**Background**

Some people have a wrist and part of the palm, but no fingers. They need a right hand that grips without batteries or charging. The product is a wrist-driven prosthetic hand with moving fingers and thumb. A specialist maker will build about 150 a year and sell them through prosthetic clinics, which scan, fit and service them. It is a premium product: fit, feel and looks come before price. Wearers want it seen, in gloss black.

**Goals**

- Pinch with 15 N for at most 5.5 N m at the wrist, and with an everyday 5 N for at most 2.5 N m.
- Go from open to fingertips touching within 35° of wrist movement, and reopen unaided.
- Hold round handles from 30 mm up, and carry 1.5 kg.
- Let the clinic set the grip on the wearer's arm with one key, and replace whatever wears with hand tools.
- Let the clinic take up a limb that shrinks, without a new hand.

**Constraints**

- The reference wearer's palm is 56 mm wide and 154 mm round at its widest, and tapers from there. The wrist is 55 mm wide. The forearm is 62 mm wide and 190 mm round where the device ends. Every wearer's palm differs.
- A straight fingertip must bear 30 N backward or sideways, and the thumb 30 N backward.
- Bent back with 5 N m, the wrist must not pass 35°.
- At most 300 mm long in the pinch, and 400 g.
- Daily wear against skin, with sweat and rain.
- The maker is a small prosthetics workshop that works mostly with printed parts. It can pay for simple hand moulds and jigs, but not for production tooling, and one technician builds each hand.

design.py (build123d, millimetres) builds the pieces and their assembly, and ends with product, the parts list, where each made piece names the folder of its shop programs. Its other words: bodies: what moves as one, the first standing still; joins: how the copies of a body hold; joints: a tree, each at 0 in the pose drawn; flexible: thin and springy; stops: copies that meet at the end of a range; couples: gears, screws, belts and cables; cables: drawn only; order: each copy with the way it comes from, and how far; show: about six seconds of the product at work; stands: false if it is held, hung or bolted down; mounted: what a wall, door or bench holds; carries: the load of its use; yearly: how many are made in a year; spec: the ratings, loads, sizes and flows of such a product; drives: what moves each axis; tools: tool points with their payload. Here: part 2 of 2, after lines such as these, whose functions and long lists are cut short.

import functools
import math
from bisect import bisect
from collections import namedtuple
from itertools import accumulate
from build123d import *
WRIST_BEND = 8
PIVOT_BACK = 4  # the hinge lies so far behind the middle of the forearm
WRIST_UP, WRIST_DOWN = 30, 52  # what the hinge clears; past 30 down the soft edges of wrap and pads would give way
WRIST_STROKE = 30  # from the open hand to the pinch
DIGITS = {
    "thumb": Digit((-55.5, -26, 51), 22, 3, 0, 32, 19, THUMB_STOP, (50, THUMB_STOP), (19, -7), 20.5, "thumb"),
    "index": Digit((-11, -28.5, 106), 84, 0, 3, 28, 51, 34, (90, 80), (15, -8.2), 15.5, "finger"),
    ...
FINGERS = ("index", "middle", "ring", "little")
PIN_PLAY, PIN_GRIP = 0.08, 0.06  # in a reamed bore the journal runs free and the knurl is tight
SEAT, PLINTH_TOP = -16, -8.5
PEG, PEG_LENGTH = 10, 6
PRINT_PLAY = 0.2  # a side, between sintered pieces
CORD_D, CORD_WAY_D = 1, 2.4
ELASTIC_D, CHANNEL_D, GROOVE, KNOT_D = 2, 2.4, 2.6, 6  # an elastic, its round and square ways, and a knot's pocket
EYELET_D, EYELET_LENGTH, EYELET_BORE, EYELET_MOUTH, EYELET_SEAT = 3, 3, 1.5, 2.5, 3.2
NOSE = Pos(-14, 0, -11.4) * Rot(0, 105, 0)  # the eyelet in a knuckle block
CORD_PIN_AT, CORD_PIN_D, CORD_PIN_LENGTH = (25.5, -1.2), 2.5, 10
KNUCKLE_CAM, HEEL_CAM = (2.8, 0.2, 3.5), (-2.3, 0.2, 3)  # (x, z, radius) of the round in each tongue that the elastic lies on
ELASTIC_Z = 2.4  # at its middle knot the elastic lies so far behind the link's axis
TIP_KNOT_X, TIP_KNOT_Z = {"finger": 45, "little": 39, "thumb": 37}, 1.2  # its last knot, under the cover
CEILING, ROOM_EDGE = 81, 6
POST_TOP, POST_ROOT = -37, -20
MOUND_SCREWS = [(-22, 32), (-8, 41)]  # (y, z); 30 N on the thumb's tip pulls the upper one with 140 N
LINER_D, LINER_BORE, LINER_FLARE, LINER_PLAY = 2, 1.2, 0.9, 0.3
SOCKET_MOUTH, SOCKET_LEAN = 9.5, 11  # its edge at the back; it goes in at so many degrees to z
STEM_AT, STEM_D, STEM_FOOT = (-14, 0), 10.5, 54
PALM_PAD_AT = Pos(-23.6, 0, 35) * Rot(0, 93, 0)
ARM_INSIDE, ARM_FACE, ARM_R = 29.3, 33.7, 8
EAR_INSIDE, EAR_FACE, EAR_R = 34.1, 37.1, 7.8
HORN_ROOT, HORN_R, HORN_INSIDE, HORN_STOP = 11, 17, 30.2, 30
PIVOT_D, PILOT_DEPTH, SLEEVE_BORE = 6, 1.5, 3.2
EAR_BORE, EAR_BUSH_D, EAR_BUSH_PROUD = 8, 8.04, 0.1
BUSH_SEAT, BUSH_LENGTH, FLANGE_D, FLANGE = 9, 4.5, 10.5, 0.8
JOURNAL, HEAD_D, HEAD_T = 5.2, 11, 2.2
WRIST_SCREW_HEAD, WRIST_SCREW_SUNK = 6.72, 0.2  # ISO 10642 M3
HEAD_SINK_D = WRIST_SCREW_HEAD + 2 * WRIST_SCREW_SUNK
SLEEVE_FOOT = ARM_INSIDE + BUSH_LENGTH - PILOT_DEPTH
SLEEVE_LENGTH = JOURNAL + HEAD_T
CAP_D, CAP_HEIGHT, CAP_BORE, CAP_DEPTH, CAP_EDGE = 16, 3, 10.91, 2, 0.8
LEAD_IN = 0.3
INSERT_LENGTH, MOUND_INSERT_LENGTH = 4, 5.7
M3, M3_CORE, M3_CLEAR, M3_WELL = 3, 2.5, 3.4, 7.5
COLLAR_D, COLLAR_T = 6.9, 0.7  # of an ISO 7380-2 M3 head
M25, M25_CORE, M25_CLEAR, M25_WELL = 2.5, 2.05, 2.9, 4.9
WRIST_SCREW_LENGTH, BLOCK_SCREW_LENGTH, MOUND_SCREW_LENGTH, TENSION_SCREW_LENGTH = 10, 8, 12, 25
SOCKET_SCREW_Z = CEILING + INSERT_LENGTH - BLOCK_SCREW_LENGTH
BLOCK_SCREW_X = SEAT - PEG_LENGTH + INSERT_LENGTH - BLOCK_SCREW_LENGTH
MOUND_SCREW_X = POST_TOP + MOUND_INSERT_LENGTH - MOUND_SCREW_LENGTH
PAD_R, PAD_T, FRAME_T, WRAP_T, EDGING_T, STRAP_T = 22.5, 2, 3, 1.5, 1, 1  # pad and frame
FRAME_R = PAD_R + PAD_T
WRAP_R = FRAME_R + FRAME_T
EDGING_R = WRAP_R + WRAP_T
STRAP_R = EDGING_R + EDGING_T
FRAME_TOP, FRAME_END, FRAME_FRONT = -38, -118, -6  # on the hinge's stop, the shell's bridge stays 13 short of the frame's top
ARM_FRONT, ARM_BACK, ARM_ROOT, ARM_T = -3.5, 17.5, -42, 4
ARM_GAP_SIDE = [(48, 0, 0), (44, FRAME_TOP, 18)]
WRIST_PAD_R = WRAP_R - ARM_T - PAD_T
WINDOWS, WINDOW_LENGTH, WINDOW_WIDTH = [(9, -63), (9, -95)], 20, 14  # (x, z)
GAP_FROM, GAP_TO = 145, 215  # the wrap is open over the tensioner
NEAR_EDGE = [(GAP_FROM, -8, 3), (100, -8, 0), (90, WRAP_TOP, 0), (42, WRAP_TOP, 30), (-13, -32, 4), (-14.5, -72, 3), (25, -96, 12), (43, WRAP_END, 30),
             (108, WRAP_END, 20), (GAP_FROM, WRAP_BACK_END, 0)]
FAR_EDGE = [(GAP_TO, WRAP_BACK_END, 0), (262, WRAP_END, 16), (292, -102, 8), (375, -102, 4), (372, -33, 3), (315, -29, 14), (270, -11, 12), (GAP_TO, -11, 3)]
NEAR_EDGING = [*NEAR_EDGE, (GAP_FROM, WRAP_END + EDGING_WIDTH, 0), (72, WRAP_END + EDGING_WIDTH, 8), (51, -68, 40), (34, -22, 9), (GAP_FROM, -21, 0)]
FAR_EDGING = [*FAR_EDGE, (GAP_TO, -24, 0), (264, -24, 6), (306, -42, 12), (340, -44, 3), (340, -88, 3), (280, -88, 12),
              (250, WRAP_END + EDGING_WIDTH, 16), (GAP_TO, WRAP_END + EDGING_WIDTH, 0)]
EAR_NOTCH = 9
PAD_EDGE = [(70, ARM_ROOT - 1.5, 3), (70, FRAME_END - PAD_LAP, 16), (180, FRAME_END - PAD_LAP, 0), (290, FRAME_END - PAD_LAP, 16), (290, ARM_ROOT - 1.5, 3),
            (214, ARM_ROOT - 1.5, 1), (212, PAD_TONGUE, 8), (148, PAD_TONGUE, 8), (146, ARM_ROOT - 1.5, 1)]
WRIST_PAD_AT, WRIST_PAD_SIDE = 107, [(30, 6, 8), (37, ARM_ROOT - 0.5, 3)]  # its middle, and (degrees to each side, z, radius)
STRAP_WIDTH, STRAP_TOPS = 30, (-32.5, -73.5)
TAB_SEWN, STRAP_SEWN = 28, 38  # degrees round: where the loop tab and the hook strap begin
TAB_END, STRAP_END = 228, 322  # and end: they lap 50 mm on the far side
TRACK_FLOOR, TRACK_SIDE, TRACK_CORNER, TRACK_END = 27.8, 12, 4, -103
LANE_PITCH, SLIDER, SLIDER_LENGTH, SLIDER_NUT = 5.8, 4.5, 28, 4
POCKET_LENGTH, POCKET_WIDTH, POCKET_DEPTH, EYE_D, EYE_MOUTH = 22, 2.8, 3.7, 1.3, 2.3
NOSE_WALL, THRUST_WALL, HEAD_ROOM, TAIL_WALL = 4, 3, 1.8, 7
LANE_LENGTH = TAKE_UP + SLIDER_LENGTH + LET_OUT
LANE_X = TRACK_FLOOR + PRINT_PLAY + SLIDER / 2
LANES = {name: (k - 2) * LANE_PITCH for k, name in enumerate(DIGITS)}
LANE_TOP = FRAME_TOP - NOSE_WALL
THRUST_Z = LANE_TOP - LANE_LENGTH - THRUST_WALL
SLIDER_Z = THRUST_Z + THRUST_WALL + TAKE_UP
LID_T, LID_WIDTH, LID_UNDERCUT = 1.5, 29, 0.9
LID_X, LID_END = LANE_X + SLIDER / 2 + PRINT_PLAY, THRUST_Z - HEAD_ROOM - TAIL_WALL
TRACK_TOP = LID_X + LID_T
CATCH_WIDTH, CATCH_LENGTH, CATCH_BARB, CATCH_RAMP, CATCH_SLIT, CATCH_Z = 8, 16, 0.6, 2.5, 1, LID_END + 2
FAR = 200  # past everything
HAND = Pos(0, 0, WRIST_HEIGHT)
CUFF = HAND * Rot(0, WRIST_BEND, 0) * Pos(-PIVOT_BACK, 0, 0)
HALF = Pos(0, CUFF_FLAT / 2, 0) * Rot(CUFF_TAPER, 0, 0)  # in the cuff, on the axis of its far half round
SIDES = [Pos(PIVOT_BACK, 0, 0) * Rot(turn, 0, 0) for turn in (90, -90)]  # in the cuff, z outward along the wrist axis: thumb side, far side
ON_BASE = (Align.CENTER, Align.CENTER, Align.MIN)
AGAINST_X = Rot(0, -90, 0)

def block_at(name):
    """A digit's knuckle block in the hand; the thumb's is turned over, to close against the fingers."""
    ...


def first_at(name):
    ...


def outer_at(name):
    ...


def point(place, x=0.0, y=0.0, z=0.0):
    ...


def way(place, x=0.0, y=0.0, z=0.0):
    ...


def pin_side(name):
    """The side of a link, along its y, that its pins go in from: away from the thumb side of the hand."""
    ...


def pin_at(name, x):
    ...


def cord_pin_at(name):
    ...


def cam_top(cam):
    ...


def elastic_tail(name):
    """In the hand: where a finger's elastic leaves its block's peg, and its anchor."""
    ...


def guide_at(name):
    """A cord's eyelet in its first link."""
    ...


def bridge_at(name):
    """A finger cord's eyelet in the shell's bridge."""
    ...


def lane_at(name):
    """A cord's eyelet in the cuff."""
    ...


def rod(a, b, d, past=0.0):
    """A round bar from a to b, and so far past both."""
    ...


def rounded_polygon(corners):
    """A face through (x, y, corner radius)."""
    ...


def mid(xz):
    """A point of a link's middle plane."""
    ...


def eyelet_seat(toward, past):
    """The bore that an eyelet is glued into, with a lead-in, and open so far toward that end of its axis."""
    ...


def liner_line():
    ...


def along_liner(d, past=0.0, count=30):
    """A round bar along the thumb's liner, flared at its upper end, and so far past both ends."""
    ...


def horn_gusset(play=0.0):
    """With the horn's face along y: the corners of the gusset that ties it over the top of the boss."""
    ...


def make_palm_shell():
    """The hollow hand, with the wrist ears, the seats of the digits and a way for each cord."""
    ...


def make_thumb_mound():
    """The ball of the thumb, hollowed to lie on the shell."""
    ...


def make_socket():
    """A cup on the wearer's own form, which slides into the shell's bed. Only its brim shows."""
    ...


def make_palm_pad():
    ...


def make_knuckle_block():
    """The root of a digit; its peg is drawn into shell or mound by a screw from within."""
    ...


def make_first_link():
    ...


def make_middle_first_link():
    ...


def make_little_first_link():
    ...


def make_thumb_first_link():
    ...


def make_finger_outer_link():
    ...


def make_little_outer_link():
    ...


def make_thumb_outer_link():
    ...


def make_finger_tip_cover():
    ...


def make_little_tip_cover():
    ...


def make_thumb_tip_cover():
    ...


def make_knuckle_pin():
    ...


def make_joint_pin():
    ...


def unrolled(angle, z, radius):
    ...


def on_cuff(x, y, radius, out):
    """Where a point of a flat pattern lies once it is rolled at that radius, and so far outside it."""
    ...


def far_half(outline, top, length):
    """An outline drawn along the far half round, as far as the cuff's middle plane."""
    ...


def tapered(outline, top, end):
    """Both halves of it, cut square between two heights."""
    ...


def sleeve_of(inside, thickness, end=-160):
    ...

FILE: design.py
def rolled(pattern, inside, thickness):
    """A flat pattern rolled round the forearm."""
    radius, walls = inside + thickness / 2, []
    for edge in pattern.outer_wire().edges():
        count = max(6, round(edge.length / 1.5))
        flat = [edge @ (k / count) for k in range(count + 1)]
        rims = [Edge.make_spline([on_cuff(p.X, p.Y, radius, out) for p in flat], parameters=list(range(count + 1))) for out in (-thickness, thickness)]
        walls.append(Face.make_surface_from_curves(*rims))
    parts = sleeve_of(inside, thickness).solid().split(Shell(walls), keep=Keep.ALL)
    return min(parts, key=lambda part: part.bounding_box().size.Z)


def cuff_pattern(corners, radius):
    return rounded_polygon([(*unrolled(angle, z, radius), r) for angle, z, r in corners])


def notched_pattern(corners, radius):
    """The pattern of a layer that is cut away round the thumb-side pivot."""
    with BuildSketch(mode=Mode.PRIVATE) as pattern:
        add(cuff_pattern(corners, radius))
        with Locations((unrolled(90, 0, radius)[0] + PIVOT_BACK, 0)):
            Circle(EAR_NOTCH, mode=Mode.SUBTRACT)
    return pattern.face()


def wrap_pattern():
    return notched_pattern([*NEAR_EDGE, *FAR_EDGE, (GAP_TO, TRACK_END - 2, 2), (GAP_FROM, TRACK_END - 2, 2)], WRAP_R + WRAP_T / 2)


def edging_pattern(corners):
    return notched_pattern(corners, EDGING_R + EDGING_T / 2)


def pad_pattern():
    return cuff_pattern(PAD_EDGE, PAD_R + PAD_T / 2)


def wrist_pad_pattern():
    corners = [(WRIST_PAD_AT + side * angle, z, r) for side in (1, -1) for angle, z, r in WRIST_PAD_SIDE[::side]]
    return cuff_pattern(corners, WRIST_PAD_R + PAD_T / 2)


def make_cuff_wrap():
    """Its two edges meet on the palm side, and lap on a thinner arm."""
    with BuildPart() as wrap:
        add(rolled(wrap_pattern(), WRAP_R, WRAP_T))
    return wrap.part


def make_cuff_edging():
    with BuildPart() as edging:
        add(rolled(edging_pattern(NEAR_EDGING), EDGING_R, EDGING_T))
    return edging.part


def make_far_cuff_edging():
    with BuildPart() as edging:
        add(rolled(edging_pattern(FAR_EDGING), EDGING_R, EDGING_T))
    return edging.part


def make_cuff_pad():
    with BuildPart() as pad:
        add(rolled(pad_pattern(), PAD_R, PAD_T))
    return pad.part


def make_wrist_pad():
    """It covers a hinge arm and its bush"""
    with BuildPart() as pad:
        add(rolled(wrist_pad_pattern(), WRIST_PAD_R, PAD_T))
    return pad.part


# A course is one side of a band, from the flat that it crosses: (straight, degrees of bend, inside radius) in turn.
def strap_course(radius, end):
    """Over the tensioner's corner, on a tangent down to that radius, and on to so many degrees from the back."""
    corner = Vector(TRACK_TOP - TRACK_CORNER, TRACK_SIDE - TRACK_CORNER)
    span = math.sqrt(corner.length ** 2 - (radius - TRACK_CORNER) ** 2)
    turn = math.degrees(math.atan2(corner.Y, corner.X) + math.atan2(span, radius - TRACK_CORNER))
    return [(corner.Y, turn, TRACK_CORNER), (span, end - turn, radius)]


STRAP_COURSES = {-1: strap_course(STRAP_R, 180 - STRAP_SEWN), 1: strap_course(STRAP_R + STRAP_T, STRAP_END - 180)}
TAB_COURSES = {1: [(0, TAB_SEWN, STRAP_R)], -1: [(0, 360 - TAB_END, STRAP_R)]}  # a tab is turned round, to cross the palm side


def band_side(course, flat, top):
    with BuildSketch(mode=Mode.PRIVATE) as outline:
        with BuildLine():
            ends = []
            for out in (0, STRAP_T):
                at, heading, lead = Vector(flat + out, -20), Vector(0, 1), 20
                for straight, turn, radius in course:
                    run = Line(at, at + heading * (lead + straight))
                    bend = JernArc(run @ 1, heading, radius + out, turn)
                    at, heading, lead = bend @ 1, bend % 1, 0
                ends.append(at)
            Line(*ends)
            Line((flat, -20), (flat + STRAP_T, -20))
        make_face()
    return far_half(outline.face(), top, STRAP_WIDTH)


def band(courses, flat, top):
    with BuildPart() as tape:
        add(band_side(courses[1], flat, top))
        add(band_side(courses[-1], flat, top).mirror(Plane.XZ))
    return tape.part


def make_strap():
    return band(STRAP_COURSES, TRACK_TOP, STRAP_TOPS[0])


def make_rear_strap():
    return band(STRAP_COURSES, TRACK_TOP, STRAP_TOPS[1])


def make_strap_tab():
    return band(TAB_COURSES, STRAP_R, STRAP_TOPS[0])


def make_rear_strap_tab():
    return band(TAB_COURSES, STRAP_R, STRAP_TOPS[1])


def dovetail(play=0.0):
    """The tensioner lid's section, as (x, y)."""
    back = LID_WIDTH / 2 + play
    side = [(LID_X, back + LID_UNDERCUT), (LID_X + LEAD_IN, back + LID_UNDERCUT), (TRACK_TOP - LEAD_IN, back), (TRACK_TOP, back)]
    return rounded_polygon([(x, -y, 0) for x, y in side] + [(x, y, 0) for x, y in reversed(side)])


def barb(play=0.0):
    """The catch under the lid's tongue."""
    with BuildPart() as catch:
        with BuildSketch(Plane.XZ):
            tip, end = LID_X - CATCH_BARB - play, CATCH_Z - play
            Polygon((LID_X, end), (LID_X, CATCH_Z + CATCH_RAMP + 2 * play), (tip, CATCH_Z + CATCH_BARB + play), (tip, end), align=None)
        extrude(amount=CATCH_WIDTH / 2 + 3 * play, both=True)
    return catch.part


def tensioner_lane():
    """The room for a slider and its screw, open to the back: the screw's head pulls against the wall between them."""
    with BuildPart() as lane:
        with Locations((TRACK_FLOOR, 0, LANE_TOP)):
            Box(10, SLIDER + 2 * PRINT_PLAY, LANE_LENGTH, align=(Align.MIN, Align.CENTER, Align.MAX))
        # Notches for the shank, the head and the key.
        for top, length, width in ((THRUST_Z + THRUST_WALL, THRUST_WALL, M25_CLEAR), (THRUST_Z, HEAD_ROOM, M25_WELL), (THRUST_Z - HEAD_ROOM, TAIL_WALL, M25_CLEAR)):
            with BuildSketch(Plane.XY.offset(top)):
                SlotCenterPoint((TRACK_TOP, 0), (LANE_X, 0), width)
            extrude(amount=-length)
    return lane.part


def pivot_boss():
    with BuildPart() as boss:
        add(rod((0, 0, ARM_INSIDE), (0, 0, ARM_FACE), 2 * ARM_R))
        chamfer(boss.faces().sort_by(Axis.Z)[-1].edges(), LEAD_IN)
    return boss.part


def stop_horn():
    """The far arm's horn, about the pivot: its upper edge is the face that meets the shell."""
    corners = [Vector(), Vector(0, ARM_R - 0.1).rotate(Axis.Z, -100), Vector(0, HORN_R).rotate(Axis.Z, -30), Vector(0, HORN_R), *horn_gusset()]
    with BuildPart() as horn:
        with BuildSketch(Plane(Rot(0, HORN_STOP + WRIST_UP, 0) * Plane.XZ.offset(-ARM_FACE).location)):
            add(rounded_polygon([(at.X, at.Y, radius) for at, radius in zip(corners, (0, 0, 6, 0.8, 2.5, 8, 0))]))
        extrude(amount=ARM_FACE - HORN_INSIDE)
    return horn.part


def arm_gap():
    """The room between the hinge arms, for the cords and the shell's bridge."""
    corners = [(180 + side * angle, z, r) for side in (-1, 1) for angle, z, r in ARM_GAP_SIDE[::-side]]
    middle = FRAME_R + FRAME_T / 2
    return rolled(cuff_pattern(corners, middle), middle - ARM_T, 2 * ARM_T)


def make_cuff_frame():
    """The stiff back of the cuff, with the arms of the wrist hinge and the tensioner's housing"""
    with BuildPart() as frame:
        # The arms are thickened inward.
        add(sleeve_of(WRAP_R - ARM_T, ARM_T / 2, ARM_ROOT))
        split(bisect_by=Plane.YZ.offset(ARM_BACK), keep=Keep.BOTTOM)
        add(sleeve_of(FRAME_R, FRAME_T))
        with BuildSketch(Plane.XZ):
            add(rounded_polygon([(ARM_FRONT, 0, 0), (ARM_FRONT, -15, 20), (FRAME_FRONT, ARM_ROOT, 20), (FRAME_FRONT, FRAME_END, 16), (40, FRAME_END, 0),
                                 (40, FRAME_TOP, 0), (ARM_BACK, -10, 20), (PIVOT_BACK + ARM_R - 1.5, 4, 0)]))
            with Locations((PIVOT_BACK, 0)):
                Circle(ARM_R)
        extrude(amount=FAR, both=True, mode=Mode.INTERSECT)
        add(arm_gap(), mode=Mode.SUBTRACT)
        horn = Pos(PIVOT_BACK, 0, 0) * stop_horn()
        add([horn, horn.mirror(Plane.XZ)])
        for side in SIDES:
            add(side * pivot_boss())
            add(side * rod((0, 0, 0), (0, 0, FAR), BUSH_SEAT), mode=Mode.SUBTRACT)
            add(side * rod((0, 0, 0), (0, 0, ARM_INSIDE + FLANGE), FLANGE_D + 2 * PRINT_PLAY), mode=Mode.SUBTRACT)
        # Windows save weight.
        with BuildSketch(Plane.XZ):
            with Locations(WINDOWS):
                SlotOverall(WINDOW_LENGTH, WINDOW_WIDTH, rotation=90)
        extrude(amount=FAR, both=True, mode=Mode.SUBTRACT)
        # The tensioner's ridge ends in two rails, which keep the rear strap off the key's way.
        with BuildSketch(mode=Mode.PRIVATE) as ridge:
            add(rounded_polygon([(10, -20, 0), (TRACK_TOP, -20, 0), (TRACK_TOP, TRACK_SIDE, TRACK_CORNER), (10, TRACK_SIDE, 0)]))
            SlotCenterPoint((0, -20), (0, 0), 2 * FRAME_R + FRAME_T, mode=Mode.SUBTRACT)
        add(tapered(ridge.face(), FRAME_TOP, TRACK_END))
        with Locations((WRAP_R, 0, LID_END)):
            Box(10, LID_WIDTH + 5, FAR, align=(Align.MIN, Align.CENTER, Align.MAX), mode=Mode.SUBTRACT)
        extrude(Plane.XY.offset(LID_END) * dovetail(PRINT_PLAY), LANE_TOP - LID_END, dir=(0, 0, 1), mode=Mode.SUBTRACT)
        add(barb(PRINT_PLAY), mode=Mode.SUBTRACT)
        for name, y in LANES.items():
            add(Pos(0, y, 0) * tensioner_lane(), mode=Mode.SUBTRACT)
            add(lane_at(name) * eyelet_seat(1, past=1), mode=Mode.SUBTRACT)
            add(lane_at(name) * rod((0, 0, 0), (0, 0, -NOSE_WALL), 2 * CORD_D), mode=Mode.SUBTRACT)
    return frame.part


def make_tensioner_lid():
    """It slides over the lanes once the cords are tied; a fingernail under the tongue frees it"""
    with BuildPart() as lid:
        extrude(Plane.XY.offset(LANE_TOP) * dovetail(), LANE_TOP - LID_END + 2, dir=(0, 0, -1))
        chamfer(lid.faces().sort_by(Axis.Z)[-1].edges().filter_by(Axis.Y), PRINT_PLAY)
        with Locations(*((LID_X, side * (CATCH_WIDTH + CATCH_SLIT) / 2, CATCH_Z + CATCH_LENGTH) for side in (1, -1))):
            Box(10, CATCH_SLIT, FAR, align=(Align.CENTER, Align.CENTER, Align.MAX), mode=Mode.SUBTRACT)
        add(barb())
    return lid.part


def make_tensioner_slider():
    """A long square nut; the screw's tip and the cord's knot lie in its pocket, which faces the lid"""
    with BuildPart() as slider:
        Box(SLIDER, SLIDER, SLIDER_LENGTH, align=ON_BASE)
        with BuildSketch(Plane.YZ.offset(SLIDER / 2)):
            with Locations((0, SLIDER_NUT + POCKET_LENGTH / 2)):
                SlotOverall(POCKET_LENGTH, POCKET_WIDTH, rotation=90)
        extrude(amount=-POCKET_DEPTH, mode=Mode.SUBTRACT)
        Cylinder(M25 / 2, SLIDER_LENGTH / 2, align=ON_BASE, mode=Mode.SUBTRACT)
        with Locations((0, 0, SLIDER_LENGTH)):
            CounterSinkHole(EYE_D / 2, EYE_MOUTH / 2, counter_sink_angle=90)
    return slider.part


# ---- Wrist pivots
def make_wrist_bush():
    """Knurled into the cuff's arm from within; its bore is the sleeve's pilot"""
    with BuildPart() as bush:
        Cylinder(FLANGE_D / 2, FLANGE, align=ON_BASE)
        Cylinder((BUSH_SEAT + PIN_GRIP) / 2, BUSH_LENGTH, align=ON_BASE)
        with Locations((0, 0, BUSH_LENGTH)):
            CounterBoreHole(M3 / 2, PIVOT_D / 2, PILOT_DEPTH)
        chamfer(bush.faces().sort_by(Axis.Z)[-1].edges(), LEAD_IN)
    return bush.part


def make_wrist_sleeve():
    """The ear turns on it. It is screwed down in the bush, steel on steel; its head keeps the ear, and its knurled rim holds the cap"""
    with BuildPart() as sleeve:
        Cylinder((PIVOT_D - PIN_PLAY) / 2, JOURNAL, align=ON_BASE)
        with Locations((0, 0, JOURNAL)):
            Cylinder(HEAD_D / 2, HEAD_T, align=ON_BASE)
        rims = sleeve.edges().filter_by(GeomType.CIRCLE).sort_by(Axis.Z)
        chamfer([rims[0], rims[-1]], LEAD_IN)
        with Locations((0, 0, SLEEVE_LENGTH)):
            CounterSinkHole(SLEEVE_BORE / 2, HEAD_SINK_D / 2, counter_sink_angle=90)
    return sleeve.part


def make_ear_bush():
    """Pressed into the shell's ear from outside, and pressed out when it is worn; it turns on the sleeve"""
    length = EAR_FACE - EAR_INSIDE + 2 * EAR_BUSH_PROUD
    with BuildPart() as bush:
        Cylinder(EAR_BUSH_D / 2, length, align=ON_BASE)
        chamfer(bush.faces().sort_by(Axis.Z)[0].edges(), LEAD_IN)
        Cylinder(PIVOT_D / 2, length, align=ON_BASE, mode=Mode.SUBTRACT)
    return bush.part


def make_wrist_cap():
    with BuildPart() as cap:
        Cylinder(CAP_D / 2, CAP_HEIGHT, align=ON_BASE)
        fillet(cap.edges().sort_by(Axis.Z)[-1], CAP_EDGE)
        Cylinder(CAP_BORE / 2, CAP_DEPTH, align=ON_BASE, mode=Mode.SUBTRACT)
        chamfer(cap.edges().filter_by(GeomType.CIRCLE).group_by(Axis.Z)[0].sort_by(SortBy.RADIUS)[0], LEAD_IN)
    return cap.part


# ---- Standard parts
def screw(d, length, head_d, head, key, dome=0.0, collar=False):
    with BuildPart() as part:
        Cylinder(head_d / 2, head, align=ON_BASE)
        chamfer(part.edges().sort_by(Axis.Z)[-1], dome or 0.2)
        if collar:
            Cylinder(COLLAR_D / 2, COLLAR_T, align=ON_BASE)
        Cylinder(d / 2, length, align=(Align.CENTER, Align.CENTER, Align.MAX))
        with BuildSketch(Plane.XY.offset(head)):
            RegularPolygon(key / 2, 6, major_radius=False)
        extrude(amount=-0.6 * head, mode=Mode.SUBTRACT)
    return part.part


def ring(bore, d, z0, z1):
    with BuildPart() as part:
        with BuildSketch(Plane.XY.offset(z0)):
            Circle(d / 2)
            Circle(bore / 2, mode=Mode.SUBTRACT)
        extrude(amount=z1 - z0)
    return part.part


def countersunk_screw(d, length, head_d, key):
    with BuildPart() as part:
        with BuildSketch(Plane.XZ):
            Polygon((0, 0), (0, -length), (d / 2, -length), (d / 2, (d - head_d) / 2), (head_d / 2, 0), align=None)
        revolve()
        with BuildSketch():
            RegularPolygon(key / 2, 6, major_radius=False)
        extrude(amount=-1.1, mode=Mode.SUBTRACT)
    return part.part


def dowel(d, length):
    with BuildPart() as part:
        Cylinder(d / 2, length, align=ON_BASE)
        chamfer(part.edges().filter_by(GeomType.CIRCLE), d / 10)
    return part.part


def make_eyelet():
    """A polished ceramic thread guide."""
    end = EYELET_LENGTH / 2
    with BuildPart() as eyelet:
        with BuildSketch(Plane.XZ):
            with BuildLine():
                throat = ThreePointArc((EYELET_MOUTH / 2, -end), (EYELET_BORE / 2, 0), (EYELET_MOUTH / 2, end))
                Polyline(throat @ 1, (EYELET_D / 2, end), (EYELET_D / 2, -end), throat @ 0)
            make_face()
        revolve()
    return eyelet.part


def make_liner():
    with BuildPart() as liner:
        add(along_liner(LINER_D))
        add(along_liner(LINER_BORE, past=2.5), mode=Mode.SUBTRACT)
    return liner.part


if __name__ == "__main__":
    knuckle_block, knuckle_pin, joint_pin, slider = make_knuckle_block(), make_knuckle_pin(), make_joint_pin(), make_tensioner_slider()
    finger_first, finger_outer, finger_cover = make_first_link(), make_finger_outer_link(), make_finger_tip_cover()
    wrist_bush, wrist_sleeve, wrist_cap, wrist_pad = make_wrist_bush(), make_wrist_sleeve(), make_wrist_cap(), make_wrist_pad()
    ear_bush = make_ear_bush()
    insert, mound_insert = ring(M3, M3 + 1, -INSERT_LENGTH, 0), ring(M25, M25 + 1, -MOUND_INSERT_LENGTH, 0)
    wrist_screw = countersunk_screw(M3, WRIST_SCREW_LENGTH, WRIST_SCREW_HEAD, 2)
    block_screw = screw(M3, BLOCK_SCREW_LENGTH, 5.2, 1.65, 2, dome=0.9, collar=True)
    mound_screw, tension_screw = screw(M25, MOUND_SCREW_LENGTH, 4.5, 2.5, 2), screw(M25, TENSION_SCREW_LENGTH, 4.7, 1.4, 1.5, dome=1)
    cord_pin, eyelet = dowel(CORD_PIN_D, CORD_PIN_LENGTH), make_eyelet()
    sleeve_top = SLEEVE_FOOT + SLEEVE_LENGTH
    to_far_arm = HALF * Rot(0, 0, 180 - 2 * WRIST_PAD_AT) * HALF.inverse() * Rot(0, 0, 180)
    assembly = Compound(children=[
        CUFF * make_cuff_frame(),  # Cuff frame-1
        CUFF * make_cuff_pad(),  # Cuff pad-1
        *[CUFF * place * wrist_pad for place in (Location(), to_far_arm)],  # Wrist pad
        CUFF * make_cuff_wrap(),  # Cuff wrap-1
        CUFF * make_cuff_edging(),  # Cuff edging-1
        CUFF * make_far_cuff_edging(),  # Far cuff edging-1
        CUFF * make_strap(),  # Strap-1
        CUFF * make_rear_strap(),  # Rear strap-1
        CUFF * Rot(0, 0, 180) * make_strap_tab(),  # Strap tab-1
        CUFF * Rot(0, 0, 180) * make_rear_strap_tab(),  # Rear strap tab-1
        CUFF * make_tensioner_lid(),  # Tensioner lid-1
        *[CUFF * Pos(LANE_X, y, SLIDER_Z) * slider for y in LANES.values()],  # Tensioner slider
        *[CUFF * Pos(LANE_X, y, THRUST_Z) * Rot(180, 0, 0) * tension_screw for y in LANES.values()],  # Tensioner screw with thread lock
        *[CUFF * lane_at(name) * eyelet for name in DIGITS],  # Tensioner eyelet
        *[CUFF * side * Pos(0, 0, ARM_INSIDE) * wrist_bush for side in SIDES],  # Wrist bush
        *[CUFF * side * Pos(0, 0, SLEEVE_FOOT) * wrist_sleeve for side in SIDES],  # Wrist sleeve
        *[CUFF * side * Pos(0, 0, sleeve_top - WRIST_SCREW_SUNK) * wrist_screw for side in SIDES],  # Wrist screw with thread lock
        *[CUFF * side * Pos(0, 0, sleeve_top - CAP_DEPTH) * wrist_cap for side in SIDES],  # Wrist cap
        *[CUFF * side * Pos(0, 0, EAR_INSIDE - EAR_BUSH_PROUD) * ear_bush for side in SIDES],  # Ear bush
        HAND * make_palm_shell(),  # Palm shell-1
        HAND * make_socket(),  # Socket-1
        HAND * PALM_PAD_AT * make_palm_pad(),  # Palm pad-1
        HAND * Pos(*STEM_AT, CEILING) * Rot(180, 0, 0) * insert,  # Socket insert-1
        HAND * Pos(*STEM_AT, SOCKET_SCREW_Z) * Rot(180, 0, 0) * block_screw,  # Socket screw with thread lock-1
        *[HAND * bridge_at(name) * eyelet for name in FINGERS],  # Bridge eyelet
        HAND * make_liner(),  # Thumb cord liner-1
        HAND * make_thumb_mound(),  # Thumb mound-1
        *[HAND * Pos(POST_TOP, *at) * AGAINST_X * mound_insert for at in MOUND_SCREWS],  # Mound insert
        *[HAND * Pos(MOUND_SCREW_X, *at) * AGAINST_X * mound_screw for at in MOUND_SCREWS],  # Mound screw with thread lock
        *[HAND * block_at(name) * knuckle_block for name in DIGITS],  # Knuckle block
        *[HAND * block_at(name) * NOSE * eyelet for name in DIGITS],  # Knuckle eyelet
        *[HAND * block_at(name) * Pos(SEAT - PEG_LENGTH, 0, 0) * AGAINST_X * insert for name in DIGITS],  # Knuckle insert
        *[HAND * block_at(name) * Pos(BLOCK_SCREW_X, 0, 0) * AGAINST_X * block_screw for name in DIGITS],  # Knuckle screw with thread lock
        *[HAND * pin_at(name, 0) * knuckle_pin for name in DIGITS],  # Knuckle pin
        *[HAND * pin_at(name, d.length) * joint_pin for name, d in DIGITS.items()],  # Joint pin
        *[HAND * first_at(name) * guide_at(name) * eyelet for name in DIGITS],  # Link eyelet
        *[HAND * cord_pin_at(name) * cord_pin for name in DIGITS],  # Cord pin
        HAND * first_at("thumb") * make_thumb_first_link(),  # Thumb first link-1
        *[HAND * first_at(name) * finger_first for name in ("index", "ring")],  # Finger first link
        HAND * first_at("middle") * make_middle_first_link(),  # Middle finger first link-1
        HAND * first_at("little") * make_little_first_link(),  # Little finger first link-1
        HAND * outer_at("thumb") * make_thumb_outer_link(),  # Thumb outer link-1
        *[HAND * outer_at(name) * finger_outer for name in FINGERS[:3]],  # Finger outer link
        HAND * outer_at("little") * make_little_outer_link(),  # Little finger outer link-1
        HAND * outer_at("thumb") * make_thumb_tip_cover(),  # Thumb tip cover-1
        *[HAND * outer_at(name) * finger_cover for name in FINGERS[:3]],  # Finger tip cover
        HAND * outer_at("little") * make_little_tip_cover(),  # Little finger tip cover-1
    ])

# ---- Cords, joints and the order of assembly
def run_of(stops, bend=1.0):
    """A taut cord through (body, point): straight from one to the next, and turning within bend of each."""
    through = []
    for (on, start), (to, end) in zip(stops, stops[1:]):
        heading = (end - start).normalized()
        through += [[on, list(start + heading * bend), list(heading)], [to, list(end - heading * bend), list(heading)]]
    return through


def link_stops(name, block, first, outer):
    places = ((block, "palm", block_at(name)), (first, f"{name} first link", first_at(name)), (outer, f"{name} outer link", outer_at(name)))
    return [(on, point(HAND * place, *mid(xz))) for points, on, place in places for xz in points]


def closing_cord(name):
    """Braided polyethylene, from a sealed knot behind the slider's eye to a hitch round the pin in the outer link."""
    cuff = [point(CUFF, LANE_X, LANES[name], SLIDER_Z + SLIDER_NUT + POCKET_LENGTH - 2), point(CUFF * lane_at(name))]
    shell = [liner_line() @ (k / 10) for k in range(10, -1, -1)] if name == "thumb" else [point(bridge_at(name))]
    palm = [point(HAND, *at) for at in (*shell, point(block_at(name) * NOSE))]
    hitch = (CORD_PIN_AT[0] - CORD_PIN_D / 4, CORD_PIN_AT[1])
    stops = [*(("cuff", at) for at in cuff), *(("palm", at) for at in palm), *link_stops(name, [], [DIGITS[name].guide], [hitch])]
    return {"d": CORD_D, "finish": "#e0b818 plastic", "through": run_of(stops)}


def round_cam(cam, angles):
    """Points of an elastic on a cam, so many degrees round from its top."""
    x, z, radius = cam
    spokes = (Vector(0, radius + ELASTIC_D / 2 + 0.1).rotate(Axis.Z, -math.copysign(angle, x)) for angle in angles)
    return [(x + spoke.X, z + spoke.Y) for spoke in spokes]


def return_elastic(name):
    """Round polyurethane, greased with silicone on the cams. Three knots, tied at marks, make a spring for each joint: 55 to 61 and 41 to 53 long
    when free (the thumb's 31 and 40). They stand at 10% and 9% (the thumb's 10% and 6%; 10% is 4.4 N), reach 20% and 16% in the pinch,
    and no more than 30% at full curl
    """
    digit = DIGITS[name]
    tail = [] if name == "thumb" else [("palm", point(HAND, *at)) for at in reversed(elastic_tail(name))]
    block = [(SEAT - 1, cam_top(KNUCKLE_CAM) + GROOVE / 2), *round_cam(KNUCKLE_CAM, range(0, digit.bend + 25, 33))]
    first = [(digit.knot + side * KNOT_D / 2, ELASTIC_Z) for side in (-1, 1)]
    outer = [*round_cam(HEEL_CAM, (40, 0)), (0, cam_top(HEEL_CAM) + GROOVE / 2), (TIP_KNOT_X[digit.kind], TIP_KNOT_Z)]
    return {"d": ELASTIC_D, "finish": "black rubber", "through": run_of(tail + link_stops(name, block, first, outer))}


# Each digit's first link, outer link and tip cover.
COPIES = {
    "thumb": ("Thumb first link-1", "Thumb outer link-1", "Thumb tip cover-1"),
    "index": ("Finger first link-1", "Finger outer link-1", "Finger tip cover-1"),
    "middle": ("Middle finger first link-1", "Finger outer link-2", "Finger tip cover-2"),
    "ring": ("Finger first link-2", "Finger outer link-3", "Finger tip cover-3"),
    "little": ("Little finger first link-1", "Little finger outer link-1", "Little finger tip cover-1"),
}


def numbered(piece, count):
    return [f"{piece}-{k}" for k in range(1, count + 1)]


def put(copies, place, travel, **towards):
    return {"put": copies, "from": list(way(place, **towards)), "travel": travel}


bridge_eyelets, lane_eyelets = numbered("Bridge eyelet", len(FINGERS)), numbered("Tensioner eyelet", len(DIGITS))
mound_inserts, mound_screws = (numbered(piece, len(MOUND_SCREWS)) for piece in ("Mound insert", "Mound screw with thread lock"))
bodies = {"cuff": ["Cuff frame-1"],
          "palm": ["Palm shell-1", "Socket-1", "Palm pad-1", "Socket insert-1", "Socket screw with thread lock-1", "Thumb cord liner-1", "Thumb mound-1",
                   *bridge_eyelets, *mound_inserts, *mound_screws, *numbered("Ear bush", len(SIDES))]}
# The hinge clears WRIST_DOWN, but as the cords are set here they end its travel at the pinch; the horns end it upward
joints = [{"name": "wrist", "type": "hinge", "on": "cuff", "moves": "palm", "at": list(point(HAND)), "axis": [0, -1, 0],
           "range": [-WRIST_UP - WRIST_BEND, 0], "holds_by": "hand"}]
# Straps and tabs are sewn at one end; each strap hooks onto its tab
BANDS = ["Strap tab-1", "Rear strap tab-1", "Strap-1", "Rear strap-1"]
# Pads and wrap peel off their contact glue; a soldering iron frees the eyelets from their epoxy
joins = [*([copy, "Cuff frame-1", "glue"] for copy in ("Cuff pad-1", "Wrist pad-1", "Wrist pad-2", "Cuff wrap-1", *lane_eyelets)),
         ["Cuff edging-1", "Cuff wrap-1", "sew"], ["Far cuff edging-1", "Cuff wrap-1", "sew"], *([copy, "Cuff edging-1", "sew"] for copy in BANDS),
         ["Tensioner lid-1", "Cuff frame-1", "snap"], ["Palm pad-1", "Socket-1", "glue"], ["Socket insert-1", "Palm shell-1", "press"],
         *([copy, "Palm shell-1", "press"] for copy in mound_inserts), *([copy, "Palm shell-1", "glue"] for copy in bridge_eyelets)]
for k in (1, 2):
    joins += [[f"Wrist bush-{k}", "Cuff frame-1", "press"], [f"Wrist cap-{k}", f"Wrist sleeve-{k}", "press"],
              [f"Ear bush-{k}", "Palm shell-1", "press"]]
stops = [{"joint": "wrist", "at": 0, "between": [COPIES["thumb"][2], COPIES["index"][2]]},
         {"joint": "wrist", "at": -WRIST_UP - WRIST_BEND, "between": ["Palm shell-1", "Cuff frame-1"]},
         {"joint": "thumb outer joint", "at": 0, "between": [COPIES["thumb"][1], COPIES["thumb"][0]]}]
couples, digit_steps, cover_steps = [], {}, {}
for k, (name, digit) in enumerate(DIGITS.items(), 1):
    block, (first, outer, cover), pins = f"Knuckle block-{k}", COPIES[name], [f"Knuckle pin-{k}", f"Joint pin-{k}"]
    nose, guide, anchor = f"Knuckle eyelet-{k}", f"Link eyelet-{k}", f"Cord pin-{k}"
    bodies["palm"] += [block, nose, f"Knuckle insert-{k}", f"Knuckle screw with thread lock-{k}"]
    bodies[f"{name} first link"], bodies[f"{name} outer link"] = [first, *pins, guide], [outer, cover, anchor]
    # The cover is stretched over its core until its bead drops into the groove
    joins += [[f"Knuckle insert-{k}", block, "press"], *([copy, first, "press"] for copy in pins), [cover, outer, "snap"],
              [nose, block, "glue"], [guide, first, "glue"], [anchor, outer, "press"]]
    labels = ("thumb base", "thumb outer joint") if name == "thumb" else (f"{name} knuckle", f"{name} finger middle joint")
    for label, on, moves, place, angle, most, meet in (
            (labels[0], "palm", f"{name} first link", first_at(name), digit.bend, digit.most[0], [first, block]),
            (labels[1], f"{name} first link", f"{name} outer link", outer_at(name), digit.curl, digit.most[1], [outer, first])):
        joints.append({"name": label, "type": "hinge", "on": on, "moves": moves, "at": list(point(HAND * place)), "axis": list(way(place, y=1)),
                       "range": [-angle, most - angle]})
        stops.append({"joint": label, "at": -angle, "between": meet})
        # The ratios are means: a cord only pulls, goes slack past the open hand, and curls one joint on when the other is held
        couples.append({"follows": label, "drive": "wrist", "ratio": angle / WRIST_STROKE, "cable": True})
    side = pin_side(name)
    digit_steps[name] = {"group": name, "steps": [
        {"put": [block]}, put([f"Knuckle insert-{k}"], block_at(name), 10, x=-1), put([nose], block_at(name) * NOSE, 12, z=-1),
        put([first], first_at(name), 25, x=1), put(pins[:1], first_at(name), 20, y=side), put([guide], first_at(name), 30, x=1),
        put([outer], outer_at(name), 25, x=1), put(pins[1:], first_at(name), 20, y=side), put([anchor], outer_at(name), 15, y=side)]}
    cover_steps[name] = put([cover], outer_at(name), 50, x=1)
digit_steps["thumb"]["steps"].append(cover_steps["thumb"])

# Each elastic is threaded from its first knot outward and tied, and the cord hitched on, before the cover;
# the cords are led through the shell before the socket
# The liner, listed first, is pushed through the mound before the thumb's block goes in, and slides into the shell with it
order = [{"put": ["Palm shell-1"]}, *(put([f"Ear bush-{k}"], side, 20, z=1) for k, side in enumerate(SIDES, 1)),
         put(mound_inserts, HAND, 10, x=-1), put(bridge_eyelets, HAND, 10, z=-1), put(["Socket insert-1"], HAND, 100, z=-1),
         {"put": ["Thumb cord liner-1"], "in_place": "threaded"}]
for k, name in enumerate(FINGERS, 2):
    order += [digit_steps[name], put([f"@{name}"], block_at(name), 30, x=1), put([f"Knuckle screw with thread lock-{k}"], block_at(name), 100, x=-1),
              cover_steps[name]]
order += [
    digit_steps["thumb"],
    {"group": "thumb on its mound", "steps": [{"put": ["Thumb mound-1"]}, put(["@thumb"], block_at("thumb"), 30, x=1),
                                              put(["Knuckle screw with thread lock-1"], block_at("thumb"), 45, x=-1)]},
    put(["@thumb on its mound"], HAND, 50, x=-1), put(mound_screws, HAND, 25, x=-1),
    {"group": "socket", "steps": [{"put": ["Socket-1"]}, {"put": ["Palm pad-1"], "path": [[8, 0, 0], [0, 0, -60]]}]},
    put(["@socket"], HAND * Rot(0, -SOCKET_LEAN, 0), 95, z=-1), put(["Socket screw with thread lock-1"], HAND, 100, z=-1),
    {"group": "frame", "steps": [
        {"put": ["Cuff frame-1"]}, put(lane_eyelets, CUFF, 10, z=1),
        *(put([f"{piece}-{k}"], side, 15, z=-1) for piece in ("Wrist bush", "Wrist pad") for k, side in enumerate(SIDES, 1)),
        put(["Cuff pad-1"], CUFF, 40, x=-1)]},
    put(["@frame"], CUFF, 40, z=-1)]
for k, side in enumerate(SIDES, 1):
    order += [put([f"{piece}-{k}"], side, 20, z=1) for piece in ("Wrist sleeve", "Wrist screw with thread lock", "Wrist cap")]
# Each cord is knotted in its slider as that lies in the open lane; then the lid goes on.
for k in range(1, len(DIGITS) + 1):
    order += [{"group": f"lane {k}", "steps": [{"put": [f"Tensioner slider-{k}"]}, put([f"Tensioner screw with thread lock-{k}"], CUFF, 30, z=-1)]},
              put([f"@lane {k}"], CUFF, 15, x=1)]
order.append(put(["Tensioner lid-1"], CUFF, 90, z=-1))
# Wrap, edging, tabs and straps are sewn together flat, then laid round the frame and glued
order += [{"put": [copy], "in_place": "wound"} for copy in ("Cuff wrap-1", "Cuff edging-1", "Far cuff edging-1", *BANDS)]


def made(folder, material, finish):
    return {"folder": folder, "material": material, "finish": finish}


GLOSS, MATT = "#0b0b0d gloss paint", "#17171a plastic"
PINCH = point(HAND * outer_at("index"), 54, 0, -3)

product = {
    "name": "Wrist-driven prosthetic hand",
    "yearly": 150,
    "pieces": {
        "Palm shell": made("palm_shell", "PA12", GLOSS),
        "Thumb mound": made("thumb_mound", "PA12", GLOSS),
        "Knuckle block": made("knuckle_block", "PA12", GLOSS),
        "Thumb first link": made("thumb_first_link", "PA12", GLOSS),
        "Finger first link": made("finger_first_link", "PA12", GLOSS),
        "Middle finger first link": made("middle_first_link", "PA12", GLOSS),
        "Little finger first link": made("little_first_link", "PA12", GLOSS),
        "Thumb outer link": made("thumb_outer_link", "PA12", GLOSS),
        "Finger outer link": made("finger_outer_link", "PA12", GLOSS),
        "Little finger outer link": made("little_outer_link", "PA12", GLOSS),
        "Thumb tip cover": made("thumb_tip_cover", "silicone", "#1b1c21 rubber"),
        "Finger tip cover": made("finger_tip_cover", "silicone", "#1b1c21 rubber"),
        "Little finger tip cover": made("little_tip_cover", "silicone", "#1b1c21 rubber"),
        "Socket": made("socket", "PA12", MATT),
        "Palm pad": made("palm_pad", "foam", "black foam"),
        "Cuff frame": made("cuff_frame", "PA12", MATT),  # dyed after tumbling, like the socket and the tensioner's lid
        "Cuff pad": made("cuff_pad", "foam", "black foam"),
        "Wrist pad": made("wrist_pad", "foam", "black foam"),
        "Cuff wrap": made("cuff_wrap", "fabric", "#26272e fabric"),  # neoprene faced with loop cloth
        "Cuff edging": made("cuff_edging", "fabric", "#101013 fabric"),
        "Far cuff edging": made("far_cuff_edging", "fabric", "#101013 fabric"),
        "Strap": made("strap", "fabric", "#30323b fabric"),
        "Rear strap": made("rear_strap", "fabric", "#30323b fabric"),
        "Strap tab": made("strap_tab", "fabric", "#101013 fabric"),
        "Rear strap tab": made("rear_strap_tab", "fabric", "#101013 fabric"),
        "Tensioner lid": made("tensioner_lid", "PA12", MATT),
        "Tensioner slider": made("tensioner_slider", "aluminium 6061-T6", "anodised aluminium"),
        "Wrist bush": made("wrist_bush", "stainless steel 303", "stainless steel"),
        "Wrist sleeve": made("wrist_sleeve", "stainless steel 303", "stainless steel"),
        "Wrist cap": made("wrist_cap", "acetal (POM)", MATT),
        "Ear bush": made("ear_bush", "acetal (POM)", MATT),
        "Knuckle pin": made("knuckle_pin", "stainless steel 303", "stainless steel"),
        "Joint pin": made("joint_pin", "stainless steel 303", "stainless steel"),
        **{f"{place} eyelet": {"bought": f"ceramic thread-guide eyelet {EYELET_BORE} x {EYELET_D} x {EYELET_LENGTH}", "material": "ceramic",
                               "finish": "black ceramic", "grams": 0.05} for place in ("Tensioner", "Bridge", "Knuckle", "Link")},
        "Thumb cord liner": {"bought": f"PTFE tube {LINER_D} x {LINER_BORE}, cut and flared", "material": "PTFE", "finish": "black plastic", "flexible": True},
        **{f"{place} insert": {"bought": f"INSERT M3x{INSERT_LENGTH}"} for place in ("Knuckle", "Socket")},
        "Mound insert": {"bought": f"INSERT M2.5x{MOUND_INSERT_LENGTH}"},
        "Cord pin": {"bought": f"ISO2338 {CORD_PIN_D}x{CORD_PIN_LENGTH}", "finish": "stainless steel"},
        # The thread lock is a nylon patch: it keeps each cord's setting while the cord is slack.
        "Wrist screw with thread lock": {"bought": f"ISO10642 M3x{WRIST_SCREW_LENGTH}", "finish": "stainless steel"},
        **{f"{place} screw with thread lock": {
            "bought": f"button head socket screw with collar M3x{BLOCK_SCREW_LENGTH}, ISO 7380-2", "material": "stainless steel 304", "finish": "stainless steel",
            "threads": [{"male": True, "d": M3, "pitch": 0.5, "from": [0, 0, 0], "to": [0, 0, -BLOCK_SCREW_LENGTH]}]} for place in ("Knuckle", "Socket")},
        "Mound screw with thread lock": {"bought": f"ISO4762 M2.5x{MOUND_SCREW_LENGTH}", "finish": "blackened stainless steel"},
        "Tensioner screw with thread lock": {"bought": f"ISO7380 M2.5x{TENSION_SCREW_LENGTH}", "finish": "stainless steel"},
    },
    "bodies": bodies,
    "joins": joins,
    "joints": joints,
    "stops": stops,
    "couples": couples,
    # The wearer's wrist is the only drive: there is no supply, motor, board or wire.
    "cables": [*map(closing_cord, DIGITS), *map(return_elastic, DIGITS)],
    "order": order,
    "show": [{"move": {"wrist": -WRIST_STROKE}, "seconds": 1.8}, {"move": {"wrist": -10}, "seconds": 1.2},
             {"move": {"wrist": -WRIST_STROKE}, "seconds": 1.2}, {"move": {"wrist": 0}, "seconds": 1.8}],
    "drives": [],  # body-powered
    "tools": [{"on": "Finger tip cover-1", "at": list(PINCH), "payload_kg": 1.5}],
    "stands": False,
    "mounted": ["Cuff frame-1"],  # strapped to the wearer's forearm
    "carries": [{"on": [COPIES[name][1] for name in FINGERS], "newtons": 15}],
    "spec": {
        "grams": 295,
        "size": [None, None, 270],
        # The index cord lies 33.1 from the wrist axis, 15.1 from the knuckle and 10.7 from the middle joint: 30 degrees of wrist draw 17.1
        # of it, and 76 N in it press with 15 N at the tip. It turns 72 degrees in eyelets before the knuckle: 92 N at its slider (friction 0.15).
        # As set here the hand also grasps a handle of 50. With the ring and little fingers' cords taken up 14 at the fitting,
        # those two should pass the thumb and hold handles from 25 against palm and mound, while thumb and index still pinch:
        # an estimate, still to be worked out and tested.
        "work": [{"drive": "wrist", "by": "arm", "out": "index knuckle", "travel": DIGITS["index"].bend, "newtons": 1100}],
        "loads": [{"on": COPIES["index"][1], "newtons": 30, "way": list(way(outer_at("index"), **towards)), "at": list(PINCH)} for towards in ({"z": 1}, {"y": 1})]
                 + [{"on": COPIES["thumb"][1], "newtons": 30, "way": list(way(outer_at("thumb"), z=1)), "at": list(point(HAND * outer_at("thumb"), 40))}],
    },
}
